**Hand-over: drive motor for the city transport authority**

The authority hires out electric skateboards at its stations. It is tendering for replacement motors, because the present ones wear out and come from several sources. It needs 5,000 a year of one kind: a sensorless brushless outrunner motor that drives a wheel through the existing belt.

**Supply and output**
- Battery 22 to 42 V, 37 V nominal. The authority keeps its three-phase controllers, which have no sensor inputs and take three 4 mm bullet plugs.
- 200 rpm/V, up to 8,400 rpm.
- 1,300 W drawn at 37 V. 1.7 N m lasting at 36 A, and 4.3 N m for 5 s at 95 A.

**What it must fit**
- Bracket: flat, with four M4 screws 90 degrees apart, on a 30 or a 44 mm circle; both kinds are in service. Screws enter up to 6 mm. Only the shaft may stand proud of the mounting face.
- Pulley: 10 mm shaft standing 30 mm out, with a flat 0.5 mm deep over the last 20 mm.
- Cover: 70 mm across inside and 72 mm deep behind the bracket, open on one side, midway between two screws, for the leads.

**Loads and life**
- The belt pulls sideways, 15 mm in front of the mounting face: 200 N at lasting torque, 400 N at peak.
- Bearings: 1,000 h at 200 N and 7,400 rpm.

**Conditions**
- Outdoors on wet, gritty streets; spray should do no harm. Motor temperature −10 to 90 °C.
- At most 850 g, since staff carry the boards.

**Tender terms**
- The authority's own workshop must be able to change the bearings, using catalogue parts that any supplier can quote for.
- The price ceiling leaves us about 60 euros of works cost per motor.

## Design

## What the ratings and the belt demand

A motor of 200 rpm/V gives 9.55 / 200 = 0.048 N m/A, so 36 A should bring 1.7 N m. At 42 V it turns at 8,400 rpm.

The belt is the harder load. It pulls 15 mm in front of the mounting face, so the front bearing carries more than the pull itself.

## Main choices

| Question | Taken | Weighed | Why it loses |
|---|---|---|---|
| Magnets for 12 teeth | 14 | 10 | Each pole carries 1.4 times the flux; the can's wall would need 2.8 mm where 2 mm now serves |
| Front bearing | two 6800 | one | A pair carries 1.62 times as much as one; one alone, under 302 N, lasts about 420 h, against 1,000 h asked |
| Can's open end | free | a bearing round it | The 65 x 85 mm size exceeds the 70 mm cover |
| Connection | delta | star | A star point needs a joint inside, or a fourth way out |
| Base and bell | aluminium | steel | About 196 g more, so near 940 g against 850 g |
| Making the base | turned from bar | die cast | Seats, tube and face still need turning, so the tool adds cost at 5,000 a year |

## Getting the flux into the cover

The can is 63 mm across, which leaves 3.5 mm all round. Inward come a 2 mm steel wall, 2.5 mm magnets, a 0.5 mm air gap and a 53 mm core. The core is 89 sheets of 0.35 mm, 31.15 mm long.

I estimate 0.255 mWb a pole, still to be tested. That is 0.82 T under a 10 x 31 mm magnet.

- Tooth, 5 mm wide: 0.255 / (5 x 31.15) gives 1.64 T.
- Can: half the flux passes along the wall, 0.128 / (2 x 31.15), or 2.05 T. This is near saturation, so the wall can't be thinner.
- Torque: 30 turns x 0.933 x 0.255 mWb x 7 pole pairs x 0.955 = 0.0477 N m/A, or 200 rpm/V. At 36 A that is 1.72 N m. With 86 sheets and 30 mm magnets it would be 1.66 N m, short of the 1.7 asked, and 207 rpm/V. The longer core makes the motor 65 mm deep and costs some 20 g.

At 8,400 rpm the field alternates at 980 Hz, which calls for thin sheets.

## A winding with no joint inside

Each phase is one unbroken bundle of six 0.5 mm wires, with 7.5 turns on each of four teeth. It crosses between neighbouring teeth behind the core, and reaches the opposite pair round the base's shoulder in a glass sleeve.

One phase ends in the slot where the next begins. Those twelve strands run on as one lead, so the only soldered joints are in the three plugs. This saves terminals and labour, which the 60 euros need.

- Phase copper is 1.18 mm² and about 2.62 m long, so 0.038 Ω. Two thirds of that at 36 A makes 33 W cold.
- A lead has 2.4 mm² and warms by about 50 °C in 5 s at 95 A.

The leads leave through a window midway between two screw arms. A grommet lines it, and a cable tie behind the grommet takes any pull. Inside, the two outer leads run round between the two screw circles. No cable crosses to the rotor.

## Holding a 400 N belt on a 10 mm shaft

The front pair's middle lies 7.8 mm behind the face, and the rear bearing's 37.2 mm further back. The pair carries (22.8 + 37.2) / 37.2 = 1.61 times the pull.

- At 200 N: 323 N on a pair rated 2.8 kN gives 1,470 h at 7,400 rpm. The rear bearing, at 123 N, lasts longer.
- At 400 N: static safety is 1.7 / 0.645 = 2.6.
- Shaft bending at the pair's middle: 400 x 22.8 / 98 = 93 MPa. At the 9.6 mm circlip groove it is 400 x 17.4 / 87 = 80 MPa, which the sharp corners may triple, and which reverses at every turn. The shaft's hardness and fatigue strength there are still to be worked out.

All three bearings are one catalogue size. Hot aluminium grows 0.015 mm more than a 19 mm ring at 90 °C, and the seats are only 0.01 mm tight. The outer rings therefore get retaining compound too.

A circlip and shim in front, and the bell's hub and a shim behind, trap the bearings. The front shim is picked from 0.4 to 1.1 mm for 0.05 to 0.15 mm of end play. The circlip sits 1.3 mm below the mounting face, so it clears the bracket.

## From magnet to pulley

The magnets are glued into the can, between lugs on the bell. The can is pressed on the bell, and the bell on the shaft's 8 mm seat, with a key and two set screws. The key alone could carry the peak: 4.3 N m / 4 mm = 1,075 N on 0.8 x 10 mm, or 135 MPa, where the bell yields at about 275. No gearing stands between motor and pulley.

The stator's reaction passes through retaining compound and a 2 mm pin into the base, then into the bracket screws.

## Air through the coils

Nine vents in the base and twelve slots in the bell open a path past the coils. Over the leads the vents are only 1 mm grooves. Open vents, which cooling needs, also admit spray, and that hazard isn't settled yet. The parts behind them must then stand it. The bearings are sealed, 6800-2RS, since mere shields would let spray in. A thin coat of epoxy goes over the whole wound stator, tooth faces included, except where it sits on the base. It may be 0.1 mm thick at most, which leaves 0.4 mm of the air gap. Gritty spray has to prove the coat, a run under the belt's full pull that it clears the magnets, and a heat run what it costs in cooling.

## Pieces

| Piece | Material | Process, and what it asks |
|---|---|---|
| Base | aluminium 6061-T6 | turned from bar, milled, tapped, anodised; plate, skirt and bearing tube in one |
| End bell | aluminium 6061-T6 | turned, milled, broached, anodised; bore and spigot in one chucking |
| Can | mild steel S235 | turned from tube, phosphated, painted |
| Shaft | stainless steel 420 | turned, milled, hardened, ground; relief at the shoulder |
| Lamination | electrical steel M270-35A | stamped; 445,000 a year pay for the die |
| Coil strands | enamelled copper | wound, six together |
| Grommet | EPDM | compression moulded |
| Core insulation | epoxy powder | fused on the stack, 0.2 mm |
| Magnets | N42SH, nickel-plated | bought arcs |
| Bearings, circlip, key, pin, shims, screws, tie, plugs, sleeves, balancing putty | | bought |

## Assembly and service

1. Stack, bond and coat the core. Wind, test, varnish, tie the tails, and coat against spray.
2. Press the bearings and grommet into the base. Lay the pin, thread the leads and slide the stator on.
3. Solder and sleeve the plugs.
4. Key and press the bell on the shaft, and tighten the set screws. Press on the can, glue in the magnets and balance. Put the rear shim on the shaft.
5. Slide the rotor in from behind, in a guide, because the magnets pull hard. Fit front shim and circlip.

For new bearings the circlip comes off and the rotor is drawn out rearwards. The inner rings are a push fit with weak compound. The outer rings need heat, at a temperature still to be set that spares the compound under the core.

## Check against the brief

| Target | Verdict |
|---|---|
| Controller, 22 to 42 V, 4 mm plugs | met; no sensors needed |
| 200 rpm/V, 8,400 rpm | to be tested; estimate 200 rpm/V |
| 1,300 W drawn at 37 V | 37 x 36 = 1,332 W; heating to be tested |
| 1.7 N m at 36 A | to be tested; estimate 0.0477 x 36 = 1.72 N m, with little to spare: iron loss and seal drag, not yet worked out, must take under 0.02 N m, or the core must grow, at fewer rpm/V |
| 4.3 N m for 5 s at 95 A | to be tested; estimate 4.5 N m, before saturation takes its share, which a field calculation must put under 5% |
| Bracket and pulley | met; both circles, 6 mm plate, only the shaft proud: 10 mm, 30 mm out, flat 0.5 x 20 mm |
| Cover 70 x 72 mm | met; under 64 mm across over the grommet, 65 mm deep; leads leave on the open side |
| Belt pull of 400 N | bearings met; static safety 2.6, or 1.4 if one front bearing carried it alone; shaft not shown, for fatigue at the circlip groove |
| Bearings 1,000 h | to be tested; 1,470 h if the front pair shares the load evenly, and grit may shorten it; the true share must be calculated from clearances and shaft bending |
| 850 g | about 740 g estimated; to be weighed |
| −10 to 90 °C | to be tested |
| Spray does no harm | missed until gritty spray has proved the coat, since the vents open onto the coils; if it fails, they need screens; the bearings are sealed |
| Bearing change in the workshop | catalogue parts, met; the work with heat and a guide is to be tried |
| 60 euros | not costed, and open until quotes are in; served by bar-turned parts, one bearing size and uncut leads |

Other weak spots: no temperature probe guards the winding, so the authority must tell us whether its controllers end the 95 A after 5 s, and a lead damaged close to the base costs a wound stator. Held at 400 N, the front pair would last only about 180 h, so the peak must stay short.

The stator's coat is only a film, and the model below doesn't show it. I won't release the motor until the core has given its 1.7 N m, the shaft is shown to stand fatigue and the coat has passed its tests.

design.py (build123d, millimetres) builds the pieces and their assembly, and ends with product, the parts list, where each made piece names the folder of its shop programs. Its other words: bodies: what moves as one, the first standing still; joins: how the copies of a body hold; joints: a tree, each at 0 in the pose drawn; flexible: thin and springy; cables: drawn only; order: each copy with the way it comes from, and how far; show: about six seconds of the product at work; stands: false if it is held, hung or bolted down; mounted: what a wall, door or bench holds; part_of: the larger machine; in_place: wound, tied or threaded where it sits; yearly: how many are made in a year; spec: the ratings, loads, sizes and flows of such a product; drives: what moves each axis; tolerances: datums, sizes and fits that matter, by piece.

FILE: design.py
"""Sensorless brushless outrunner 6365, 200 rpm/V: 12 teeth, 14 magnets, direct drive."""

import math

from build123d import *


# Each made piece has its z along the motor's axis, toward the shaft's tip. Levels (_Z) count from the mounting face.
# Base and grommet have their x toward the leads' window, the core toward its first tooth, bell and shaft toward the shaft's flat.
MOTOR_D = 63
BODY_L = 65  # over the boss on the bell's rear face
LEAD_IN = 0.3
STATOR_ANGLE, ROTOR_ANGLE = -45, 19

# Standard parts
BEARING_BORE, BEARING_D, BEARING_W = 10, 19, 5  # 6800-2RS
INNER_RING_D, SEAL_BORE, SEAL_D, SEAL_SINK = 12.9, 13.4, 17.4, 0.3
SHIM_BORE, SHIM_D, SHIM_T = 10.1, 13, 0.5
CLIP_T, CLIP_GROOVE_D, CLIP_GROOVE_W = 1, 9.6, 1.1  # DIN 471, 10 x 1
CLIP_D, CLIP_SHIFT, CLIP_LUG_D, CLIP_GAP = 12.6, 0.3, 3.2, 2.8
CLIP_HOLE_D, CLIP_HOLE_CIRCLE, CLIP_HOLE_ANGLE, CLIP_ANGLE = 1.7, 12.4, 28, 65
M4, M4_PITCH = 4, 0.7
SET_SCREW_L, SET_SCREW_KEY, SET_SCREW_SOCKET, SET_SCREW_POINT = 6, 2, 2.4, 0.5  # ISO 4026
PIN_D, PIN_L = 2, 16  # ISO 2338
KEY_W, KEY_L, KEY_SUNK, KEYWAY_DEPTH = 2, 12, 1.2, 1  # DIN 6885 A, 2 x 2 x 12, with its depths in shaft and hub
TIE_W, TIE_T, TIE_HEAD_W, TIE_HEAD_H = 1.8, 0.8, 3.4, 2.8  # miniature cable tie

# Base
BASE_L, PLATE_T = 12.2, 6
CONE_L, CONE_ANGLE, EDGE_R = 10.2, 20, 1
FACE_D = MOTOR_D - 2 * CONE_L * math.tan(math.radians(CONE_ANGLE))
SKIRT_BORE, SKIRT_FLOOR_D = 58.4, 56.2
RECESS_D, RECESS_DEPTH = 21, 2
FRONT_BEARING_Z, BEARING_SEAT_D = -2.8, BEARING_D - 0.01  # 19 M7
MOUNT_CIRCLES, ARMS, MOUNT_MOUTH_D = (30, 44), 4, 4.6  # the 63 mm class's mounting face: 4 x M4 on each circle
VENT_W, VENT_DEPTH, GROOVE_DEPTH = 6, 9.7, 1
VENT_GROUP = [(-22.5, 18), (0, 21.5), (22.5, 18)]  # angle, and radius to the centre of the round end
WINDOW_W, WINDOW_H, WINDOW_Z, WINDOW_FLOOR_R = 13, 5, -8, 20  # the leads' way out
SHOULDER_D, TUBE_BORE, TUBE_END_Z = 25, 17, -47.5
RELIEF_W, RELIEF_DEPTH = 1, 0.2  # at the stator's shoulder
# Two bearings side by side in front (C = 2.8 kN, C0 = 1.7 kN) carry 1.61 x the belt's pull. At 7,400 rpm they last
# 1,470 h under the 200 N of rated torque, and 180 h under the 400 N of the peak, which comes for seconds.
FRONT_SEAT_Z, REAR_SEAT_Z = FRONT_BEARING_Z - 2 * BEARING_W, TUBE_END_Z + BEARING_W

# Stator core
TEETH, CORE_D, CORE_BORE, YOKE_D = 12, 53, 23, 29
TOOTH_W, SLOT_OPENING, SHOE_R, SHOE_TIP, SLOT_CORNER_R = 5, 2, 24.5, 1, 0.3
SHEET_T, SHEETS = 0.35, 89
CORE_Z, CORE_L = -15.5, SHEETS * SHEET_T
CORE_ANGLE = 180 / TEETH  # a slot faces the leads' window
TUBE_D = CORE_BORE - 0.06  # h7; in the punched bore it leaves 0.03 to 0.11 for retaining compound
NOTCH_D, PIN_Z = PIN_D + 0.1, CORE_Z - 4
EPOXY_T, MASK_D = 0.2, SHOULDER_D + 0.6  # green coat on the stack's end faces and slot walls; the seat on the shoulder is bare

# Winding: 7.5 turns of 6 parallel strands on each tooth, 4 coils in series to a phase, in delta
# 30 turns x 0.933 x 0.255 mWb a pole x 7 pole pairs x 0.955 = 0.0477 V s/rad, which is 200 rpm/V and 0.0477 N m/A.
STRAND_D, ENAMEL_T = 0.5, 0.015  # enamelled to IEC 60317-13, grade 1, 200 C
STRAND_PITCH = STRAND_D + 2 * ENAMEL_T
TURNS, ABREAST, LAYERS = 7.5, 2, 3
PHASES, PHASE_TEETH = 3, (0, 1, 6, 7)  # a phase is one unbroken bundle, wound on these teeth in this order
COIL_ROOT_R, TAIL_GAP = 16.05, 0.04
BRIDGE_H, BRIDGE_R, BRIDGE_PITCH = 4.8, 1.2, 0.7  # from tooth to tooth, over the rear heads
LINK_LANE_R, LINK_H, LINK_RISE, LINK_R, LINK_PITCH = 14.2, 1.4, 4, 0.7, 0.6  # from pair to pair, round the shoulder
LINK_SLEEVE_BORE, LINK_SLEEVE_D, LINK_BARE_L = 2, 2.5, 4.5

# Rotor
RUNNING_GAP, CAN_L, CAN_BORE = 0.5, 41.5, 59
CAN_Z = -BASE_L - RUNNING_GAP
POLES, MAGNET_L, MAGNET_W, MAGNET_T, GLUE_T = 14, 31, 10, 2.5, 0.03  # leaves an air gap of 0.5
BELL_Z, BELL_L, BELL_CHAMFER = CAN_Z - CAN_L, 8, 1
BELL_BACK_Z = BELL_Z - BELL_L
SLOTS, SLOT_W, SLOT_DEPTH, SLOT_END_R = 12, 8, 5.5, 24.5
SPIGOT_D, SPIGOT_BORE = CAN_BORE + 0.08, 55  # pressed into the can, and still 0.02 tight at -20 C
MAGNET_SEAT_Z, LUG_H, POCKET_W = CORE_Z - MAGNET_L, 1.5, MAGNET_W + 0.2
LUG_Z = MAGNET_SEAT_Z + LUG_H
WEB_Z, CHANNEL_Z, CHANNEL_BORE = -55.5, -58, 42
HUB_BORE, HUB_D, HUB_NOSE_D, HUB_NOSE_L, BOSS_D = 8, 18, SHIM_D, 1, 22
END_PLAY = 0.1  # set last, from outside, with the shim under the circlip
HUB_Z = TUBE_END_Z - SHIM_T - END_PLAY
SET_SCREW_Z, SET_THREAD_R, SET_ACCESS_D, SET_ANGLES = -59.2, 12, 4.2, (90, 270)
PUTTY_H, PUTTY_L, PUTTY_ARC, PUTTY_Z = 1, 4, 14, -53  # makes up for the shaft's flat

# Shaft
SHAFT_D, SHAFT_OUT, TIP_CHAMFER = BEARING_BORE, 30, 0.7  # h5, a push fit in the bearings
SEAT_D = HUB_BORE + 0.03  # pressed into the hub until the shaft's shoulder meets the hub's nose
KEY_Z, KEY_FLOOR_R = -56.5, HUB_BORE / 2 - KEY_SUNK
FLAT_L, FLAT_R = 20, 4.5
SET_FLAT_L, SET_FLAT_R, SET_FLAT_END_R = 5, 3.5, 2.5
CLIP_Z = FRONT_BEARING_Z + SHIM_T

# Leads and plugs: each lead is the twelve strands of two winding tails, uncut, in heat-shrink of its own
LEAD_D, LEAD_CUT_L = 3.2, 200  # the tails are left this long, and trimmed at the plugs
LEAD_LANE_R, LEAD_BEND_R = sum(MOUNT_CIRCLES) / 4, 3 * LEAD_D  # the lane lies between the two circles of screws
GROMMET_R, GROMMET_SQUEEZE, GROMMET_PROUD, GROMMET_WAIST = 25.8, 0.2, 0.3, 1.6
FLANGE_W, FLANGE_H, FLANGE_Z = 17, 5.5, -9  # the grommet's, inside the skirt
LEAD_SWERVE, LEAD_BEND_FROM, LEAD_HEADING, LEAD_FAN, LEAD_Y = 70, 30, 134, 5, 39
PLUG_X, PLUG_Y, PLUG_PITCH = -83, 30, 7
PLUG_D, PLUG_L, PLUG_SLIT_W, PLUG_SLIT_L = 4, 12, 0.5, 8  # 4 mm bullet plug
CUP_D, CUP_L, CUP_BORE, CUP_DEPTH = 5, 7, 4, 5
PLUG_SLEEVE_D, PLUG_SLEEVE_L, SLEEVE_WALL = 6, 15, 0.5

UP = (Align.CENTER, Align.CENTER, Align.MIN)
DOWN = (Align.CENTER, Align.CENTER, Align.MAX)


def polar(r, angle, z=0):
    return Vector(r * math.cos(math.radians(angle)), r * math.sin(math.radians(angle)), z)


def radial_plane(r, angle, z):
    """A plane that faces outward at that radius, with its y along the motor's axis."""
    return Plane(polar(r, angle, z), x_dir=polar(1, angle + 90), z_dir=polar(1, angle))


def rims(builder, *places):
    """The round edges at these (diameter, level) pairs."""
    circles = builder.edges().filter_by(GeomType.CIRCLE)
    return [e for d, z in places for e in circles if abs(2 * e.radius - d) < 0.01 and abs(e.arc_center.Z - z) < 0.01]


def radial_slots(width, slots):
    """Slots (angle, radius to the centre of the round end) that run out through the rim."""
    with BuildSketch(mode=Mode.PRIVATE) as sketch:
        for angle, end_r in slots:
            with Locations(polar(end_r + MOTOR_D / 4, angle)):
                SlotCenterToCenter(MOTOR_D / 2, width, rotation=angle)
    return sketch.sketch


def make_base():
    with BuildPart() as base:
        # Plate, skirt and bearing tube in one
        with BuildSketch(Plane.XZ) as profile:
            Polygon(
                (0, 0), (0, TUBE_END_Z), (TUBE_D / 2, TUBE_END_Z), (TUBE_D / 2, CORE_Z), (SHOULDER_D / 2, CORE_Z),
                (SHOULDER_D / 2, -PLATE_T), (SKIRT_FLOOR_D / 2, -PLATE_T), (SKIRT_BORE / 2, -VENT_DEPTH),
                (SKIRT_BORE / 2, -BASE_L), (MOTOR_D / 2, -BASE_L), (MOTOR_D / 2, -CONE_L), (FACE_D / 2, 0), align=None)
            fillet([v for v in profile.vertices() if v.X > 0 and v.Y >= -PLATE_T], EDGE_R)
            with Locations((TUBE_D / 2, CORE_Z)):
                Rectangle(2 * RELIEF_DEPTH, RELIEF_W, align=(Align.CENTER, Align.MAX), mode=Mode.SUBTRACT)
        revolve(axis=Axis.Z)
        # Bore, recess and the seats of the 6800 bearings, two in front and one behind
        Cylinder(TUBE_BORE / 2, -TUBE_END_Z, align=DOWN, mode=Mode.SUBTRACT)
        Cylinder(RECESS_D / 2, RECESS_DEPTH, align=DOWN, mode=Mode.SUBTRACT)
        Cylinder(BEARING_SEAT_D / 2, -FRONT_SEAT_Z, align=DOWN, mode=Mode.SUBTRACT)
        with Locations((0, 0, REAR_SEAT_Z)):
            Cylinder(BEARING_SEAT_D / 2, BEARING_W, align=DOWN, mode=Mode.SUBTRACT)
        chamfer(rims(base, (RECESS_D, 0), (BEARING_SEAT_D, -RECESS_DEPTH), (BEARING_SEAT_D, TUBE_END_Z), (TUBE_D, TUBE_END_Z)), LEAD_IN)
        # Three groups of vents; over the leads the fourth group is only shallow grooves
        vents = [(360 / ARMS * group + angle, end_r) for group in range(1, ARMS) for angle, end_r in VENT_GROUP]
        extrude(radial_slots(VENT_W, vents), -VENT_DEPTH, mode=Mode.SUBTRACT)
        extrude(radial_slots(VENT_W, VENT_GROUP), -GROOVE_DEPTH, mode=Mode.SUBTRACT)
        # Mounting holes, on the arms between the groups
        for circle in MOUNT_CIRCLES:
            with PolarLocations(circle / 2, ARMS, start_angle=180 / ARMS):
                CounterSinkHole(M4 / 2, MOUNT_MOUTH_D / 2, PLATE_T + EDGE_R, counter_sink_angle=90)
        # Window for the leads
        with BuildSketch(radial_plane(WINDOW_FLOOR_R, 0, WINDOW_Z)):
            SlotOverall(WINDOW_W, WINDOW_H)
        extrude(amount=MOTOR_D / 2, mode=Mode.SUBTRACT)
        # Half-round groove for the locking pin
        groove = polar(CORE_BORE / 2, CORE_ANGLE, PIN_Z - PIN_L / 2)
        with BuildSketch(Plane(groove, x_dir=(0, 0, 1), z_dir=(0, 1, 0))):
            SlotCenterToCenter(PIN_L, PIN_D)
            split(bisect_by=Plane.XZ)
        revolve(axis=Axis(groove, (0, 0, 1)), mode=Mode.SUBTRACT)
    return base.part


def stator_slot():
    """The corners of the slot that lies along +x between two teeth; those inside the core come first and last."""
    along, across = polar(1, 180 / TEETH), polar(TOOTH_W / 2, 180 / TEETH - 90)
    root = along * math.sqrt(YOKE_D**2 - TOOTH_W**2) / 2 + across
    shoe = along * SHOE_R + across
    side = [(root.X, root.Y), (shoe.X, shoe.Y), (CORE_D / 2 - SHOE_TIP, SLOT_OPENING / 2), (CORE_D / 2 + SHOE_TIP, SLOT_OPENING / 2)]
    return [(x, -y) for x, y in side] + side[::-1]


def core_outline(coat=0):
    """The core seen from its end, with its slots narrowed by a coat."""
    with BuildSketch(mode=Mode.PRIVATE) as slot:
        Polygon(*stator_slot(), align=None)
        fillet(slot.vertices().sort_by(Axis.X)[:6], SLOT_CORNER_R)
        if coat:
            offset(amount=-coat)
    with BuildSketch(mode=Mode.PRIVATE) as outline:
        Circle(CORE_D / 2)
        with PolarLocations(0, TEETH, start_angle=180 / TEETH):
            add(slot.sketch, mode=Mode.SUBTRACT)
    return outline.sketch


def make_lamination():
    with BuildPart() as lamination:
        extrude(core_outline(), -SHEET_T)
        # Bore, and the notch for the locking pin, under a tooth
        with BuildSketch():
            Circle(CORE_BORE / 2)
            with Locations((CORE_BORE / 2, 0)):
                Circle(NOTCH_D / 2)
        extrude(amount=-SHEET_T, mode=Mode.SUBTRACT)
    return lamination.part


def make_core_insulation():
    # One skin on every slot wall and both end faces; the bore, its seat and the tooth faces are masked
    with BuildPart() as skin:
        extrude(Plane.XY.offset(EPOXY_T) * core_outline(EPOXY_T), -CORE_L - 2 * EPOXY_T)
        extrude(core_outline(), -CORE_L, mode=Mode.SUBTRACT)
        Hole(MASK_D / 2)
    return skin.part


def coil_runs(tooth, hand, layer, place):
    """Where a strand passes through the slots beside that tooth, from root to shoe; hand is the side of its first run."""
    across = TOOTH_W / 2 + EPOXY_T + (layer + 0.5) * STRAND_PITCH
    along = [COIL_ROOT_R + (k + place) * STRAND_PITCH for k in range(round(2 * TURNS))]
    # The first and last run stand a little apart, so that they pass the heads of the layers above
    apart = (LAYERS - 1 - layer) * TAIL_GAP
    along = [along[0] - apart, *along[1:-1], along[-1] + apart]
    return [Vector(x, hand * across * (-1) ** k).rotate(Axis.Z, 360 / TEETH * tooth) for k, x in enumerate(along)]


def phase_coils(layer, place):
    """A strand's runs on its four teeth, as it is wound. It goes out along one tooth and back along the next, inner and outer layer changing places."""
    first, second, third, fourth = PHASE_TEETH
    other = LAYERS - 1 - layer
    return [coil_runs(first, -1, layer, place), coil_runs(second, -1, other, place)[::-1],
            coil_runs(third, 1, other, place), coil_runs(fourth, 1, layer, place)[::-1]]


def corner(before, point, after, radius):
    """Start and end of the bend that rounds a corner."""
    back, on = (before - point).normalized(), (after - point).normalized()
    reach = radius / math.tan(math.radians(back.get_angle(on) / 2))
    return point + back * reach, point + on * reach


def heads(runs, faces):
    """The half turns from run to run, over each of the two faces in turn."""
    return [(run + faces[k % 2], following + faces[k % 2]) for k, (run, following) in enumerate(zip(runs, runs[1:]))]


def bridge(leaves, enters, layer, place):
    """The two bends that take a strand over the rear heads to the next tooth."""
    lift = Vector(0, 0, -CORE_L - EPOXY_T - BRIDGE_H - (layer + place / ABREAST) * BRIDGE_PITCH)
    radius = BRIDGE_R + layer * STRAND_PITCH
    return [corner(leaves, leaves + lift, enters + lift, radius), corner(leaves + lift, enters + lift, enters, radius)]


def link_corners(layer, place):
    """A strand's way to the opposite pair of teeth, and its radius round the shoulder. It climbs, and so passes over the next phase's link."""
    coils = phase_coils(layer, place)
    leaves, enters = coils[1][-1], coils[2][0]
    lane_r = LINK_LANE_R + (place - (ABREAST - 1) / 2) * LINK_PITCH
    middle = 360 / TEETH * sum(PHASE_TEETH) / len(PHASE_TEETH)
    wrap = math.radians(leaves.get_angle(polar(1, middle))) - math.acos(lane_r / leaves.length)
    height = EPOXY_T + LINK_H + LINK_RISE / 2 + ((LAYERS - 1) / 2 - layer) * LINK_PITCH
    climb = polar(LINK_RISE / 2 / COIL_ROOT_R, middle + 90)
    return [p + (0, 0, height + p.dot(climb)) for p in (leaves, polar(lane_r / math.cos(wrap), middle), enters)], lane_r


def link(layer, place):
    """The three bends of that way."""
    (low, apex, high), lane_r = link_corners(layer, place)
    radius, down = LINK_R + (LAYERS - 1 - layer) * STRAND_PITCH, Vector(0, 0, -CORE_L)
    return [corner(low + down, low, apex, radius), corner(low, apex, high, lane_r), corner(apex, high, high + down, radius)]


def strand_path(layer, place):
    """A strand of one phase: where it starts, the two ends of each bend, and where it ends."""
    a, b, c, d = phase_coils(layer, place)
    front, rear, tail = Vector(0, 0, EPOXY_T), Vector(0, 0, -CORE_L - EPOXY_T), Vector(0, 0, WINDOW_Z - CORE_Z)
    bends = [*heads(a, (rear, front)), *bridge(a[-1], b[0], layer, place), *heads(b, (front, rear)), *link(layer, place),
             *heads(c, (rear, front)), *bridge(c[-1], d[0], layer, place), *heads(d, (front, rear))]
    return a[0] + tail, bends, d[-1] + tail


def wound_strand(layer, place):
    # The round wire is drawn twelve-sided and lies in order; from the leads' level on, its tails are drawn as the leads
    start, bends, end = strand_path(layer, place)
    with BuildPart() as strand:
        with BuildLine():
            reached = start
            for bend_start, bend_end in bends:
                straight = Line(reached, bend_start)
                reached = TangentArc(bend_start, bend_end, tangent=straight % 1) @ 1
            Line(reached, end)
        with BuildSketch(Plane(start)):
            RegularPolygon(STRAND_D / 2 + ENAMEL_T, 12, major_radius=False, rotation=15)
        sweep()
    return strand.part


def make_first_coil_strand():
    return wound_strand(0, 0)


def make_second_coil_strand():
    return wound_strand(0, 1)


def make_third_coil_strand():
    return wound_strand(1, 0)


def make_fourth_coil_strand():
    return wound_strand(1, 1)


def make_fifth_coil_strand():
    return wound_strand(2, 0)


def make_sixth_coil_strand():
    return wound_strand(2, 1)


def make_link_sleeve():
    # Over a link's six strands, wherever they pass the shoulder or another phase
    (low, apex, high), lane_r = link_corners((LAYERS - 1) / 2, (ABREAST - 1) / 2)
    start, end = (p + (apex - p).normalized() * LINK_BARE_L for p in (low, high))
    bend_start, bend_end = corner(low, apex, high, lane_r)
    with BuildPart() as sleeve:
        with BuildLine():
            straight = Line(start, bend_start)
            TangentArc(bend_start, bend_end, tangent=straight % 1)
            Line(bend_end, end)
        with BuildSketch(Plane(start, z_dir=apex - low)):
            Circle(LINK_SLEEVE_D / 2)
            Circle(LINK_SLEEVE_BORE / 2, mode=Mode.SUBTRACT)
        sweep()
    return sleeve.part


def make_end_bell():
    with BuildPart() as bell:
        # Hub, web, air channel, rim and spigot
        with BuildSketch(Plane.XZ):
            Polygon(
                (HUB_BORE / 2, HUB_Z), (HUB_BORE / 2, -BODY_L), (BOSS_D / 2, -BODY_L), (BOSS_D / 2, BELL_BACK_Z),
                (MOTOR_D / 2, BELL_BACK_Z), (MOTOR_D / 2, BELL_Z), (SPIGOT_D / 2, BELL_Z), (SPIGOT_D / 2, LUG_Z),
                (SPIGOT_BORE / 2, LUG_Z), (SPIGOT_BORE / 2, CHANNEL_Z), (CHANNEL_BORE / 2, CHANNEL_Z),
                (CHANNEL_BORE / 2, WEB_Z), (HUB_D / 2, WEB_Z), (HUB_D / 2, HUB_Z - HUB_NOSE_L),
                (HUB_NOSE_D / 2, HUB_Z - HUB_NOSE_L), (HUB_NOSE_D / 2, HUB_Z), align=None)
        revolve(axis=Axis.Z)
        chamfer(rims(bell, (MOTOR_D, BELL_BACK_Z), (BOSS_D, -BODY_L)), BELL_CHAMFER)
        chamfer(rims(bell, (HUB_BORE, HUB_Z), (HUB_BORE, -BODY_L), (SPIGOT_D, LUG_Z)), LEAD_IN)
        # Twelve slots leave the teeth and open the air channel
        slots = radial_slots(SLOT_W, [(360 / SLOTS * k, SLOT_END_R) for k in range(SLOTS)])
        extrude(Plane.XY.offset(BELL_BACK_Z) * slots, SLOT_DEPTH, mode=Mode.SUBTRACT)
        # Pockets in the spigot seat and space the magnets
        with BuildSketch(Plane.XY.offset(MAGNET_SEAT_Z)):
            with PolarLocations(SPIGOT_BORE / 2, POLES):
                Rectangle(POCKET_W, POCKET_W)
        extrude(amount=LUG_H, mode=Mode.SUBTRACT)
        # Keyway through the hub
        with Locations((0, 0, -BODY_L)):
            Box(HUB_BORE / 2 + KEYWAY_DEPTH, KEY_W, BODY_L, align=(Align.MIN, Align.CENTER, Align.MIN), mode=Mode.SUBTRACT)
        # Two set screws, square to the keyway, reached through opposite slots
        with Locations(*[radial_plane(SLOT_END_R, angle, SET_SCREW_Z) for angle in SET_ANGLES]):
            CounterBoreHole(M4 / 2, SET_ACCESS_D / 2, SLOT_END_R - SET_THREAD_R, SLOT_END_R - HUB_BORE / 4)
    return bell.part


def make_can():
    with BuildPart() as can:
        with BuildSketch():
            Circle(MOTOR_D / 2)
            Circle(CAN_BORE / 2, mode=Mode.SUBTRACT)
        extrude(amount=-CAN_L)
        chamfer(rims(can, (CAN_BORE, 0), (CAN_BORE, -CAN_L), (MOTOR_D, 0)), LEAD_IN)
    return can.part


def make_shaft():
    with BuildPart() as shaft:
        with BuildSketch(Plane.XZ):
            Polygon((0, SHAFT_OUT), (0, -BODY_L), (SEAT_D / 2, -BODY_L), (SEAT_D / 2, HUB_Z),
                    (SHAFT_D / 2, HUB_Z), (SHAFT_D / 2, SHAFT_OUT), align=None)
            # Groove for a DIN 471 circlip, which bears on its front flank
            with Locations((CLIP_GROOVE_D / 2, CLIP_Z + CLIP_T)):
                Rectangle(SHAFT_D, CLIP_GROOVE_W, align=(Align.MIN, Align.MAX), mode=Mode.SUBTRACT)
            # Relief for the grinding wheel at the shoulder
            with Locations((SEAT_D / 2, HUB_Z)):
                Rectangle(2 * RELIEF_DEPTH, RELIEF_W, align=(Align.CENTER, Align.MAX), mode=Mode.SUBTRACT)
        revolve(axis=Axis.Z)
        chamfer(rims(shaft, (SHAFT_D, SHAFT_OUT), (SEAT_D, -BODY_L)), TIP_CHAMFER)
        # Flat for the pulley
        with Locations(radial_plane(FLAT_R, 0, SHAFT_OUT - FLAT_L / 2)):
            Box(SHAFT_D, FLAT_L, SHAFT_D, align=UP, mode=Mode.SUBTRACT)
        # Seat for the hub's key
        with BuildSketch(radial_plane(KEY_FLOOR_R, 0, KEY_Z)):
            SlotOverall(KEY_L, KEY_W, rotation=90)
        extrude(amount=KEY_W, mode=Mode.SUBTRACT)
        # Flats for the hub's set screws, which run out at both ends
        with BuildSketch(Plane.YZ):
            with Locations(*[(polar(SET_FLAT_R + SET_FLAT_END_R, angle).Y, SET_SCREW_Z) for angle in SET_ANGLES]):
                SlotCenterToCenter(SET_FLAT_L, 2 * SET_FLAT_END_R, rotation=90)
        extrude(amount=SHAFT_D, both=True, mode=Mode.SUBTRACT)
    return shaft.part


def make_key():
    with BuildPart() as key:
        with BuildSketch():
            SlotOverall(KEY_L, KEY_W, rotation=90)
        extrude(amount=KEY_W)
    return key.part


def make_magnet():
    with BuildPart() as magnet:
        with BuildSketch():
            Circle(CAN_BORE / 2 - GLUE_T)
            Circle(CAN_BORE / 2 - MAGNET_T, mode=Mode.SUBTRACT)
            Rectangle(CAN_BORE, MAGNET_W, align=(Align.MIN, Align.CENTER), mode=Mode.INTERSECT)
        extrude(amount=-MAGNET_L)
        chamfer(magnet.edges().filter_by(Axis.Z), LEAD_IN)
    return magnet.part


def make_bearing_outer_ring():
    with BuildPart() as ring:
        Cylinder(BEARING_D / 2, BEARING_W, align=UP)
        chamfer(ring.edges().filter_by(GeomType.CIRCLE), LEAD_IN)
        Hole(SEAL_BORE / 2)
        # The seals lie a little below both faces; with balls and cage they are drawn as part of this ring.
        # Their soft lips, which rub on the inner ring, are left out
        with Locations((0, 0, 0), (0, 0, BEARING_W)):
            Cylinder(SEAL_D / 2, 2 * SEAL_SINK, mode=Mode.SUBTRACT)
    return ring.part


def make_bearing_inner_ring():
    with BuildPart() as ring:
        Cylinder(INNER_RING_D / 2, BEARING_W, align=UP)
        Hole(BEARING_BORE / 2)
    return ring.part


def make_shim_washer():
    with BuildPart() as shim:
        Cylinder(SHIM_D / 2, SHIM_T, align=UP)
        Hole(SHIM_BORE / 2)
    return shim.part


def make_end_play_shim():
    return make_shim_washer()


def make_circlip():
    lugs = [polar(CLIP_HOLE_CIRCLE / 2, side * CLIP_HOLE_ANGLE) for side in (-1, 1)]
    with BuildPart() as clip:
        with BuildSketch():
            with BuildLine():
                CenterArc((-CLIP_SHIFT, 0), CLIP_D / 2, 90 - 2 * CLIP_HOLE_ANGLE, 180 + 4 * CLIP_HOLE_ANGLE)
                for lug in lugs:
                    CenterArc(lug, CLIP_LUG_D / 2, -120, 240)
            make_hull()
            Circle(CLIP_GROOVE_D / 2, mode=Mode.SUBTRACT)
            Rectangle(CLIP_D, CLIP_GAP, align=(Align.MIN, Align.CENTER), mode=Mode.SUBTRACT)
            with Locations(*lugs):
                Circle(CLIP_HOLE_D / 2, mode=Mode.SUBTRACT)
        extrude(amount=CLIP_T)
    return clip.part


def make_set_screw():
    with BuildPart() as screw:
        Cylinder(M4 / 2, SET_SCREW_L, align=DOWN)
        chamfer(rims(screw, (M4, -SET_SCREW_L)), SET_SCREW_POINT)
        with BuildSketch():
            RegularPolygon(SET_SCREW_KEY / 2, 6, major_radius=False)
        extrude(amount=-SET_SCREW_SOCKET, mode=Mode.SUBTRACT)
    return screw.part


def make_locking_pin():
    with BuildPart() as pin:
        Cylinder(PIN_D / 2, PIN_L, align=UP)
        chamfer(pin.edges().filter_by(GeomType.CIRCLE), PIN_D / 10)
    return pin.part


def make_balancing_putty():
    wall_r = SPIGOT_BORE / 2 - GLUE_T
    with BuildPart() as putty:
        with BuildSketch(Plane.XZ):
            with BuildLine():
                foot = Line((wall_r, -PUTTY_L / 2), (wall_r, PUTTY_L / 2))
                SagittaArc(foot @ 0, foot @ 1, PUTTY_H)
            make_face()
        revolve(axis=Axis.Z, revolution_arc=PUTTY_ARC)
    return putty.part


def make_grommet():
    inner_face = Plane.YZ.offset(GROMMET_R)
    with BuildPart() as grommet:
        # Flange, which bears on the inside of the skirt
        with BuildSketch(inner_face):
            with Locations((0, FLANGE_Z)):
                RectangleRounded(FLANGE_W, FLANGE_H, EDGE_R)
        extrude(amount=MOTOR_D / 2 - GROMMET_R)
        with BuildSketch(Plane.XZ):
            Polygon((0, -PLATE_T), (0, -BASE_L), (SKIRT_BORE / 2, -BASE_L), (SKIRT_BORE / 2, -VENT_DEPTH), (SKIRT_FLOOR_D / 2, -PLATE_T), align=None)
        revolve(axis=Axis.Z, mode=Mode.INTERSECT)
        # Neck, which the window squeezes onto the leads; its end follows the cone
        with BuildSketch(inner_face):
            with Locations((0, WINDOW_Z)):
                SlotOverall(WINDOW_W + GROMMET_SQUEEZE, WINDOW_H + GROMMET_SQUEEZE)
        extrude(amount=MOTOR_D / 2)
        Cone(FACE_D / 2 + GROMMET_PROUD + BASE_L * math.tan(math.radians(CONE_ANGLE)), FACE_D / 2 + GROMMET_PROUD, BASE_L, align=DOWN, mode=Mode.INTERSECT)
        # One opening with a lobe for each lead
        with BuildSketch(inner_face):
            with Locations((0, WINDOW_Z)):
                Rectangle((PHASES - 1) * LEAD_D, GROMMET_WAIST)
                with GridLocations(LEAD_D, 0, PHASES, 1):
                    Circle((LEAD_D - GROMMET_SQUEEZE) / 2)
        extrude(amount=MOTOR_D / 2, mode=Mode.SUBTRACT)
    return grommet.part


def make_cable_tie():
    # Drawn tight round the three leads, its tail cut off at the head
    with BuildPart() as tie:
        with BuildSketch():
            SlotOverall(PHASES * LEAD_D + 2 * TIE_T, LEAD_D + 2 * TIE_T)
            SlotOverall(PHASES * LEAD_D, LEAD_D, mode=Mode.SUBTRACT)
        extrude(amount=TIE_W / 2, both=True)
        with Locations((PHASES * LEAD_D / 2 + TIE_T / 2, 0)):
            Box(TIE_HEAD_H, TIE_HEAD_W, TIE_HEAD_W, align=(Align.MIN, Align.CENTER, Align.CENTER))
    return tie.part


def make_bullet_plug():
    with BuildPart() as plug:
        Cylinder(CUP_D / 2, CUP_L, align=UP)
        Cylinder(PLUG_D / 2, CUP_L + PLUG_L, align=UP)
        chamfer(rims(plug, (PLUG_D, CUP_L + PLUG_L)), PLUG_D / 5)
        # Solder cup, and the cross slit that makes the pin springy
        Cylinder(CUP_BORE / 2, CUP_DEPTH, align=UP, mode=Mode.SUBTRACT)
        with Locations((0, 0, CUP_L + PLUG_L)):
            Box(CUP_D, PLUG_SLIT_W, PLUG_SLIT_L, align=DOWN, mode=Mode.SUBTRACT)
            Box(PLUG_SLIT_W, CUP_D, PLUG_SLIT_L, align=DOWN, mode=Mode.SUBTRACT)
    return plug.part


def make_plug_sleeve():
    # Shrunk over the solder cup and down onto the lead
    cup_r, lead_r, end_z = CUP_D / 2 + GLUE_T, LEAD_D / 2 + GLUE_T, CUP_L - PLUG_SLEEVE_L
    with BuildPart() as sleeve:
        with BuildSketch(Plane.XZ):
            Polygon((cup_r, CUP_L), (cup_r, 0), (lead_r, -1), (lead_r, end_z), (lead_r + SLEEVE_WALL, end_z),
                    (lead_r + SLEEVE_WALL, -1), (PLUG_SLEEVE_D / 2, 0), (PLUG_SLEEVE_D / 2, CUP_L), align=None)
        revolve(axis=Axis.Z)
    return sleeve.part


# Places: the motor lies on its side, with the shaft along +x
FRONT, REAR = (1, 0, 0), (-1, 0, 0)
AXIS = Plane((0, 0, MOTOR_D / 2), x_dir=(0, 1, 0), z_dir=FRONT).location
STATOR, ROTOR = AXIS * Rot(Z=STATOR_ANGLE), AXIS * Rot(Z=ROTOR_ANGLE)
CORE = STATOR * Rot(Z=CORE_ANGLE)
SHEET_PLACES = [CORE * Pos(Z=CORE_Z - SHEET_T * k) for k in range(SHEETS)]
PHASE_PLACES = [CORE * Rot(Z=360 / PHASES * k) * Pos(Z=CORE_Z) for k in range(PHASES)]
MAGNET_PLACES = [ROTOR * Rot(Z=360 / POLES * k) * Pos(Z=CORE_Z) for k in range(POLES)]
BEARING_PLACES = [STATOR * Pos(Z=z) for z in (FRONT_SEAT_Z + BEARING_W, FRONT_SEAT_Z, TUBE_END_Z)]
SET_SCREW_PLACES = [ROTOR * radial_plane(SET_FLAT_R + SET_SCREW_L, angle, SET_SCREW_Z).location for angle in SET_ANGLES]


def at(place, point):
    return (place * Pos(point)).position


def outward(place, angle=0):
    return at(place, polar(1, angle)) - place.position


# One phase ends in the slot where the next begins: from this radius their twelve strands go on as one lead
TAIL_R = phase_coils((LAYERS - 1) / 2, (ABREAST - 1) / 2)[0][0].length

LANES = (-1, 0, 1)
EXIT_WAY = outward(STATOR)
PLUG_PLACES = [Plane((PLUG_X, PLUG_Y + lane * PLUG_PITCH, PLUG_SLEEVE_D / 2), z_dir=REAR).location for lane in LANES]


def way_to_window(lane):
    """Points and headings of a lead, from its slot over the coil heads to the grommet's mouth."""
    slot, across = lane * 360 / PHASES, lane * LEAD_D
    way = [(polar(TAIL_R, slot), polar(1, slot - lane * LEAD_SWERVE))]
    if lane:
        # Round its lane, then outward in one bend
        turn_angle = math.degrees(math.asin((LEAD_D + LEAD_BEND_R) / (LEAD_LANE_R + LEAD_BEND_R)))
        angles = [lane * angle for angle in (3 * abs(slot) / 4, abs(slot) / 2, turn_angle)]
        way += [(polar(LEAD_LANE_R, angle), polar(1, angle - lane * 90)) for angle in angles]
        way.append((Vector(polar(LEAD_LANE_R + LEAD_BEND_R, turn_angle).X, across), polar(1, 0)))
    way.append((Vector(LEAD_BEND_FROM, across), polar(1, 0)))
    return [(at(STATOR, point + (0, 0, WINDOW_Z)), at(STATOR, heading) - STATOR.position) for point, heading in way]


def phase_lead(lane, finish):
    """From the two tails in a slot to the bottom of a plug's solder cup."""
    inside, plug, heading = way_to_window(lane), PLUG_PLACES[LANES.index(lane)], polar(1, LEAD_HEADING - lane * LEAD_FAN)
    bend_end = inside[-1][0] + (EXIT_WAY + heading) * LEAD_BEND_R * math.tan(math.radians(EXIT_WAY.get_angle(heading) / 2))
    on_floor = [Vector(BELL_Z + BELL_L, LEAD_Y + lane * PLUG_PITCH, LEAD_D / 2), at(plug, (0, 0, CUP_L - PLUG_SLEEVE_L)), at(plug, (0, 0, CUP_DEPTH))]
    way = [*inside, (bend_end, heading), *[(point, REAR) for point in on_floor]]
    return {"d": LEAD_D, "finish": finish, "through": [["stator", list(point), list(heading)] for point, heading in way]}

if __name__ == "__main__":
    lamination, magnet, link_sleeve = make_lamination(), make_magnet(), make_link_sleeve()
    first, second, third = make_first_coil_strand(), make_second_coil_strand(), make_third_coil_strand()
    fourth, fifth, sixth = make_fourth_coil_strand(), make_fifth_coil_strand(), make_sixth_coil_strand()
    outer_ring, inner_ring, set_screw = make_bearing_outer_ring(), make_bearing_inner_ring(), make_set_screw()
    plug, plug_sleeve = make_bullet_plug(), make_plug_sleeve()
    assembly = Compound(children=[
        STATOR * make_base(),  # Base-1
        *[place * lamination for place in SHEET_PLACES],  # Lamination
        SHEET_PLACES[0] * make_core_insulation(),  # Core insulation-1
        CORE * Pos(CORE_BORE / 2, 0, PIN_Z - PIN_L) * make_locking_pin(),  # Locking pin-1
        *[place * first for place in PHASE_PLACES],  # First coil strand
        *[place * second for place in PHASE_PLACES],  # Second coil strand
        *[place * third for place in PHASE_PLACES],  # Third coil strand
        *[place * fourth for place in PHASE_PLACES],  # Fourth coil strand
        *[place * fifth for place in PHASE_PLACES],  # Fifth coil strand
        *[place * sixth for place in PHASE_PLACES],  # Sixth coil strand
        *[place * link_sleeve for place in PHASE_PLACES],  # Link sleeve
        *[place * outer_ring for place in BEARING_PLACES],  # Bearing outer ring, 2RS
        *[place * inner_ring for place in BEARING_PLACES],  # Bearing inner ring, 2RS
        STATOR * make_grommet(),  # Grommet-1
        STATOR * radial_plane(GROMMET_R - TIE_HEAD_W / 2, 0, WINDOW_Z).location * make_cable_tie(),  # Cable tie-1
        *[place * plug for place in PLUG_PLACES],  # Bullet plug
        *[place * plug_sleeve for place in PLUG_PLACES],  # Plug sleeve
        ROTOR * make_shaft(),  # Shaft-1
        ROTOR * radial_plane(KEY_FLOOR_R, 0, KEY_Z).location * make_key(),  # Key-1
        ROTOR * make_end_bell(),  # End bell-1
        *[place * set_screw for place in SET_SCREW_PLACES],  # Set screw, thread lock
        ROTOR * Pos(Z=CAN_Z) * make_can(),  # Can-1
        *[place * magnet for place in MAGNET_PLACES[::2]],  # Magnet north
        *[place * magnet for place in MAGNET_PLACES[1::2]],  # Magnet south
        ROTOR * Rot(Z=-PUTTY_ARC / 2) * Pos(Z=PUTTY_Z) * make_balancing_putty(),  # Balancing putty-1
        ROTOR * Pos(Z=HUB_Z) * make_shim_washer(),  # Shim washer-1
        ROTOR * Pos(Z=FRONT_BEARING_Z) * make_end_play_shim(),  # End play shim-1
        ROTOR * Pos(Z=CLIP_Z) * Rot(Z=CLIP_ANGLE) * make_circlip(),  # Circlip-1
    ])

sheets = [f"Lamination-{k + 1}" for k in range(SHEETS)]
strands = [f"{nth} coil strand" for nth in ("First", "Second", "Third", "Fourth", "Fifth", "Sixth")]
phases = [[f"{strand}-{k + 1}" for strand in strands] for k in range(PHASES)]
bearings = [[f"Bearing {ring} ring, 2RS-{k + 1}" for ring in ("outer", "inner")] for k in range(len(BEARING_PLACES))]
magnets = [f"Magnet {pole}-{k + 1}" for k in range(POLES // 2) for pole in ("north", "south")]
RED = "#d8303f anodised aluminium"

product = {
    "name": "Sensorless brushless outrunner motor 6365, 200 rpm/V",
    "yearly": 5000,
    "pieces": {
        "Base": {"folder": "base", "material": "aluminium 6061-T6", "finish": RED},
        "End bell": {"folder": "end_bell", "material": "aluminium 6061-T6", "finish": RED},
        "Can": {"folder": "can", "material": "mild steel S235", "finish": "black paint"},
        "Shaft": {"folder": "shaft", "material": "stainless steel 420", "finish": "stainless steel"},
        "Lamination": {"folder": "lamination", "material": "electrical steel M270-35A", "finish": "steel"},
        # Powder, fused onto the bonded stack in a fluid bed; the skin that it makes is drawn as a piece
        "Core insulation": {"bought": "insulating epoxy resin powder, 180 C, fused on 0.2 thick", "finish": "#2f6b1e plastic", "grams": 4},
        **{strand: {"folder": strand.lower().replace(" ", "_"), "material": "copper", "finish": "copper", "flexible": True} for strand in strands},
        "Link sleeve": {"bought": "glass braid sleeving 2 mm, 180 C", "material": "fabric", "finish": "#3a2a18 fabric", "grams": 0.1},
        "Magnet north": {"bought": "neodymium arc magnet N42SH 31 x 10 x 2.5, north inward", "finish": "nickel", "grams": 5.8},
        "Magnet south": {"bought": "neodymium arc magnet N42SH 31 x 10 x 2.5, south inward", "finish": "nickel", "grams": 5.8},
        # Both rings come as one sealed bearing, 6800-2RS
        "Bearing outer ring, 2RS": {"bought": "BEARING 6800"},
        "Bearing inner ring, 2RS": {"bought": "BEARING 6800"},
        "Shim washer": {"bought": "brass shim washer 10 x 13 x 0.5", "material": "brass C260", "finish": "brass", "grams": 0.2},
        "End play shim": {"bought": "brass shim washer 10 x 13 x 0.5, picked from 0.4 to 1.1 in steps of 0.1", "material": "brass C260", "finish": "brass", "grams": 0.2},
        "Key": {"bought": f"parallel key DIN 6885 A {KEY_W} x {KEY_W} x {KEY_L}", "material": "steel C45", "finish": "steel", "grams": 0.4},
        "Circlip": {"bought": "circlip DIN 471 10 x 1", "material": "spring steel", "finish": "steel", "grams": 0.4, "flexible": True},
        "Set screw, thread lock": {"bought": f"ISO4026 M4x{SET_SCREW_L}"},
        "Locking pin": {"bought": f"ISO2338 {PIN_D}x{PIN_L}"},
        "Balancing putty": {"bought": "filled epoxy balancing putty", "finish": "#2a5fb0 plastic", "grams": 0.04},
        "Grommet": {"folder": "grommet", "material": "rubber EPDM", "finish": "black rubber"},
        "Cable tie": {"bought": "cable tie 1.8 mm, 80 N, heat-stabilised nylon", "material": "PA6", "finish": "black plastic", "grams": 0.1, "flexible": True},
        "Bullet plug": {"bought": "gold-plated bullet plug 4 mm, 95 A peak", "material": "brass C360", "finish": "gold", "grams": 1.6},
        "Plug sleeve": {"bought": "adhesive-lined heat-shrink sleeve 6 mm, 125 C", "material": "rubber", "finish": "black rubber", "grams": 0.2},
    },
    "bodies": {
        "stator": ["Base-1"],
        "rotor": ["Shaft-1", "Key-1", "End bell-1", "Can-1", *magnets, "Set screw, thread lock-1", "Set screw, thread lock-2",
                  *[inner for _, inner in bearings], "Shim washer-1", "End play shim-1", "Circlip-1", "Balancing putty-1"],
    },
    "joins": [
        *[[a, b, "glue"] for a, b in zip(sheets, sheets[1:])],  # bonding varnish
        *[[sheet, "Base-1", "glue"] for sheet in sheets[math.ceil(RELIEF_W / SHEET_T):]],  # retaining compound
        ["Locking pin-1", "Base-1", "glue"],
        *[["Core insulation-1", sheet, "glue"] for sheet in sheets],  # fused on
        # Dipped and baked varnish bonds the strands to the coated teeth, to each other and to their link's sleeve
        *[[strand, "Core insulation-1", "glue"] for phase in phases for strand in phase[:ABREAST]],
        *[[a, b, "glue"] for phase in phases for a, b in zip(phase, phase[ABREAST:])],
        *[[f"Link sleeve-{k + 1}", phase[0], "glue"] for k, phase in enumerate(phases)],
        # The outer rings get retaining compound as well, since the hot aluminium lets go of them
        *[[outer, "Base-1", "press"] for outer, _ in bearings],
        ["Grommet-1", "Base-1", "press"],
        *[[f"Plug sleeve-{k}", f"Bullet plug-{k}", "glue"] for k in (1, 2, 3)],
        ["Shaft-1", "End bell-1", "press"],  # the key alone bears the peak torque, at 135 MPa on the hub's flank
        # The inner rings are a push fit, so that the rotor can be drawn off; a weak retaining compound keeps them from creeping
        *[[inner, "Shaft-1", "press"] for _, inner in bearings],
        ["Can-1", "End bell-1", "press"],
        *[[magnet, "Can-1", "glue"] for magnet in magnets],
        ["Balancing putty-1", "End bell-1", "glue"],
        ["Circlip-1", "Shaft-1", "snap"],  # spread with pliers and let into its groove
    ],
    "joints": [{"name": "shaft", "type": "hinge", "on": "stator", "moves": "rotor", "at": list(AXIS.position), "axis": FRONT}],
    # 1.7 N m at 36 A lasting; 4.3 N m at 95 A for 5 s, with the steel near saturation; 7,400 rpm at 37 V.
    "drives": [{"joint": "shaft", "by": [sheets[SHEETS // 2], magnets[0]], "rated": 1.7, "peak": 4.3, "speed": 44400, "brake": False}],
    # One supply: three phases from the vehicle's sensorless controller, 22 to 42 V, 36 A lasting, 95 A peak.
    # The fuse, the cut-off and the guard round the turning can belong to the vehicle.
    # Each lead is one corner of the delta: 2.4 mm2 of winding wire, which 95 A warms by 50 C in 5 s.
    # The only soldered joints are the three in the plugs' cups, each under a sleeve of its own.
    # A pull on the leads goes through the cable tie and the grommet's flange into the base.
    # There is no brake, encoder, sensor or fan. From the first tooth on, the coils are A a b B C c a A B b c C.
    "cables": [phase_lead(lane, f"{colour} plastic") for lane, colour in zip(LANES, ("#c9b43a", "black", "#c0281e"))],
    "order": [
        {"put": ["Base-1"]},
        {"put": bearings[1], "from": FRONT, "travel": 20},
        {"put": bearings[0], "from": FRONT, "travel": 15},
        {"put": bearings[2], "from": REAR, "travel": 15},
        {"put": ["Locking pin-1"], "from": list(outward(CORE)), "travel": 30},
        {"put": ["Grommet-1"], "path": [list(EXIT_WAY * -4), [-45, 0, 0]]},
        {"group": "wound stator", "steps": [
            {"put": sheets[:1]},
            *[{"put": [sheet], "from": REAR, "travel": 5} for sheet in sheets[1:]],
            {"put": ["Core insulation-1"], "in_place": "poured"},
            # A phase's six strands are wound together, and the sleeve is slipped on between the two pairs of teeth
            *[step for k, phase in enumerate(phases) for step in (
                *[{"put": [strand], "in_place": "wound"} for strand in phase], {"put": [f"Link sleeve-{k + 1}"], "in_place": "threaded"})],
            # The winding is tested at 500 V to the core and varnished; its tails are sleeved, laid and tied.
            # Then epoxy, 0.1 thick at most, coats the whole stator against spray, except its seat on the base
            {"put": ["Cable tie-1"], "in_place": "tied"}]},
        # The leads go through the grommet first, and are drawn after as the stator slides on
        {"put": ["@wound stator"], "from": REAR, "travel": 45},
        {"put": ["Bullet plug-1", "Bullet plug-2", "Bullet plug-3"], "from": REAR, "travel": 25},
        {"put": ["Plug sleeve-1", "Plug sleeve-2", "Plug sleeve-3"], "from": REAR, "travel": 30},
        {"group": "rotor", "steps": [
            {"put": ["Shaft-1"]},
            {"put": ["Key-1"], "from": list(outward(ROTOR)), "travel": 10},
            {"put": ["End bell-1"], "from": REAR, "travel": 25},
            *[{"put": [f"Set screw, thread lock-{k + 1}"], "from": list(outward(ROTOR, angle)), "travel": 30} for k, angle in enumerate(SET_ANGLES)],
            {"put": ["Can-1"], "from": FRONT, "travel": 90},
            {"put": magnets[::2], "from": FRONT, "travel": 40},
            {"put": magnets[1::2], "from": FRONT, "travel": 40},
            {"put": ["Balancing putty-1"], "path": [list(outward(ROTOR) * -5), [50, 0, 0]]},
            {"put": ["Shim washer-1"], "from": FRONT, "travel": 85}]},
        {"put": ["@rotor"], "from": REAR, "travel": 90},
        # With the rotor pushed home, the gap from inner ring to groove is gauged, and the shim picked for 0.05 to 0.15 of end play
        {"put": ["End play shim-1"], "from": FRONT, "travel": 40},
        {"put": ["Circlip-1"], "from": FRONT, "travel": 40},
    ],
    "show": [
        {"move": {"shaft": 180}, "seconds": 1.5},
        {"move": {"shaft": 1260}, "seconds": 3, "steady": True},
        {"move": {"shaft": 1080}, "seconds": 1.5},
    ],
    "tolerances": {
        "Base": {"general": "ISO 2768-mK", "datums": [[0, RECESS_D / 2 + 2, 0], [0, TUBE_D / 2, PIN_Z]], "features": [
            {"at": [0, TUBE_D / 2, PIN_Z], "size": "h7", "ra": 1.6},
            {"at": [0, 0, FRONT_SEAT_Z + BEARING_W / 2], "d": BEARING_SEAT_D, "size": "JS7", "position": 0.02, "ra": 0.8},
            {"at": [0, 0, REAR_SEAT_Z - BEARING_W / 2], "d": BEARING_SEAT_D, "size": "JS7", "position": 0.02, "ra": 0.8},
            *[{"at": [0, (TUBE_BORE + BEARING_D) / 4, z], "place": 0.02} for z in (FRONT_SEAT_Z, REAR_SEAT_Z)],
            {"at": [0, (SKIRT_BORE + MOTOR_D) / 4, -BASE_L], "place": 0.05}]},
        "Lamination": {"general": "ISO 2768-fH", "features": [
            {"at": [-CORE_BORE / 2, 0, -SHEET_T / 2], "size": [-0.03, 0.03]}, {"at": [CORE_D / 2, 0, -SHEET_T / 2], "size": "h10"}]},
        "Shaft": {"general": "ISO 2768-fH", "datums": [[0, SHAFT_D / 2, CORE_Z], [0, 0, -BODY_L]], "features": [
            {"at": [0, SHAFT_D / 2, CORE_Z], "size": "h5", "ra": 0.4}, {"at": [0, SEAT_D / 2, WEB_Z], "size": "js6", "position": 0.01},
            *[{"at": [(KEY_FLOOR_R + HUB_BORE / 2) / 2, side * KEY_W / 2, KEY_Z], "place": 0.02} for side in (-1, 1)],  # the key seat's flanks
            {"at": [0, (SEAT_D + SHAFT_D) / 4, HUB_Z], "place": 0.03}, {"at": [0, (CLIP_GROOVE_D + SHAFT_D) / 4, CLIP_Z + CLIP_T], "place": 0.05}]},
        "End bell": {"general": "ISO 2768-mK", "datums": [[0, HUB_BORE / 2, WEB_Z], [0, (SPIGOT_D + MOTOR_D) / 4, BELL_Z]], "features": [
            {"at": [0, 0, WEB_Z], "d": HUB_BORE, "size": "H7"}, {"at": [0, SPIGOT_D / 2, PUTTY_Z], "size": "js7", "position": 0.06},
            *[{"at": [(HUB_BORE + KEYWAY_DEPTH) / 2, side * KEY_W / 2, KEY_Z], "place": 0.02} for side in (-1, 1)],  # the keyway's flanks
            {"at": [0, (SHAFT_D + HUB_NOSE_D) / 4, HUB_Z], "place": 0.03}, {"at": [0, (SPIGOT_D + MOTOR_D) / 4, BELL_Z], "place": 0.03}]},
        "Can": {"general": "ISO 2768-mK", "features": [
            {"at": [0, 0, -CAN_L / 2], "d": CAN_BORE, "size": "JS7"},
            *[{"at": [0, (CAN_BORE + MOTOR_D) / 4, z], "place": 0.03} for z in (0, -CAN_L)]]},
    },
    "stands": False,
    "mounted": ["Base-1"],  # by four M4 screws of the vehicle, which enter 6 mm
    "part_of": "electric skateboard",
    "spec": {
        "grams": 740,
        "volts": 37, "watts": 1300, "rpm": 8400, "use": "vehicle, outdoor", "celsius": [-10, 90],
        "mates": [["Base-1", f"PCD {circle}"] for circle in MOUNT_CIRCLES],
        "loads": [{"joint": "shaft", "newton_metres": 4.3},
                  {"on": "Shaft-1", "newtons": 400, "way": [0, -1, 0], "at": list(at(AXIS, (0, 0, SHAFT_OUT / 2)))}],  # the belt's pull
    },
}
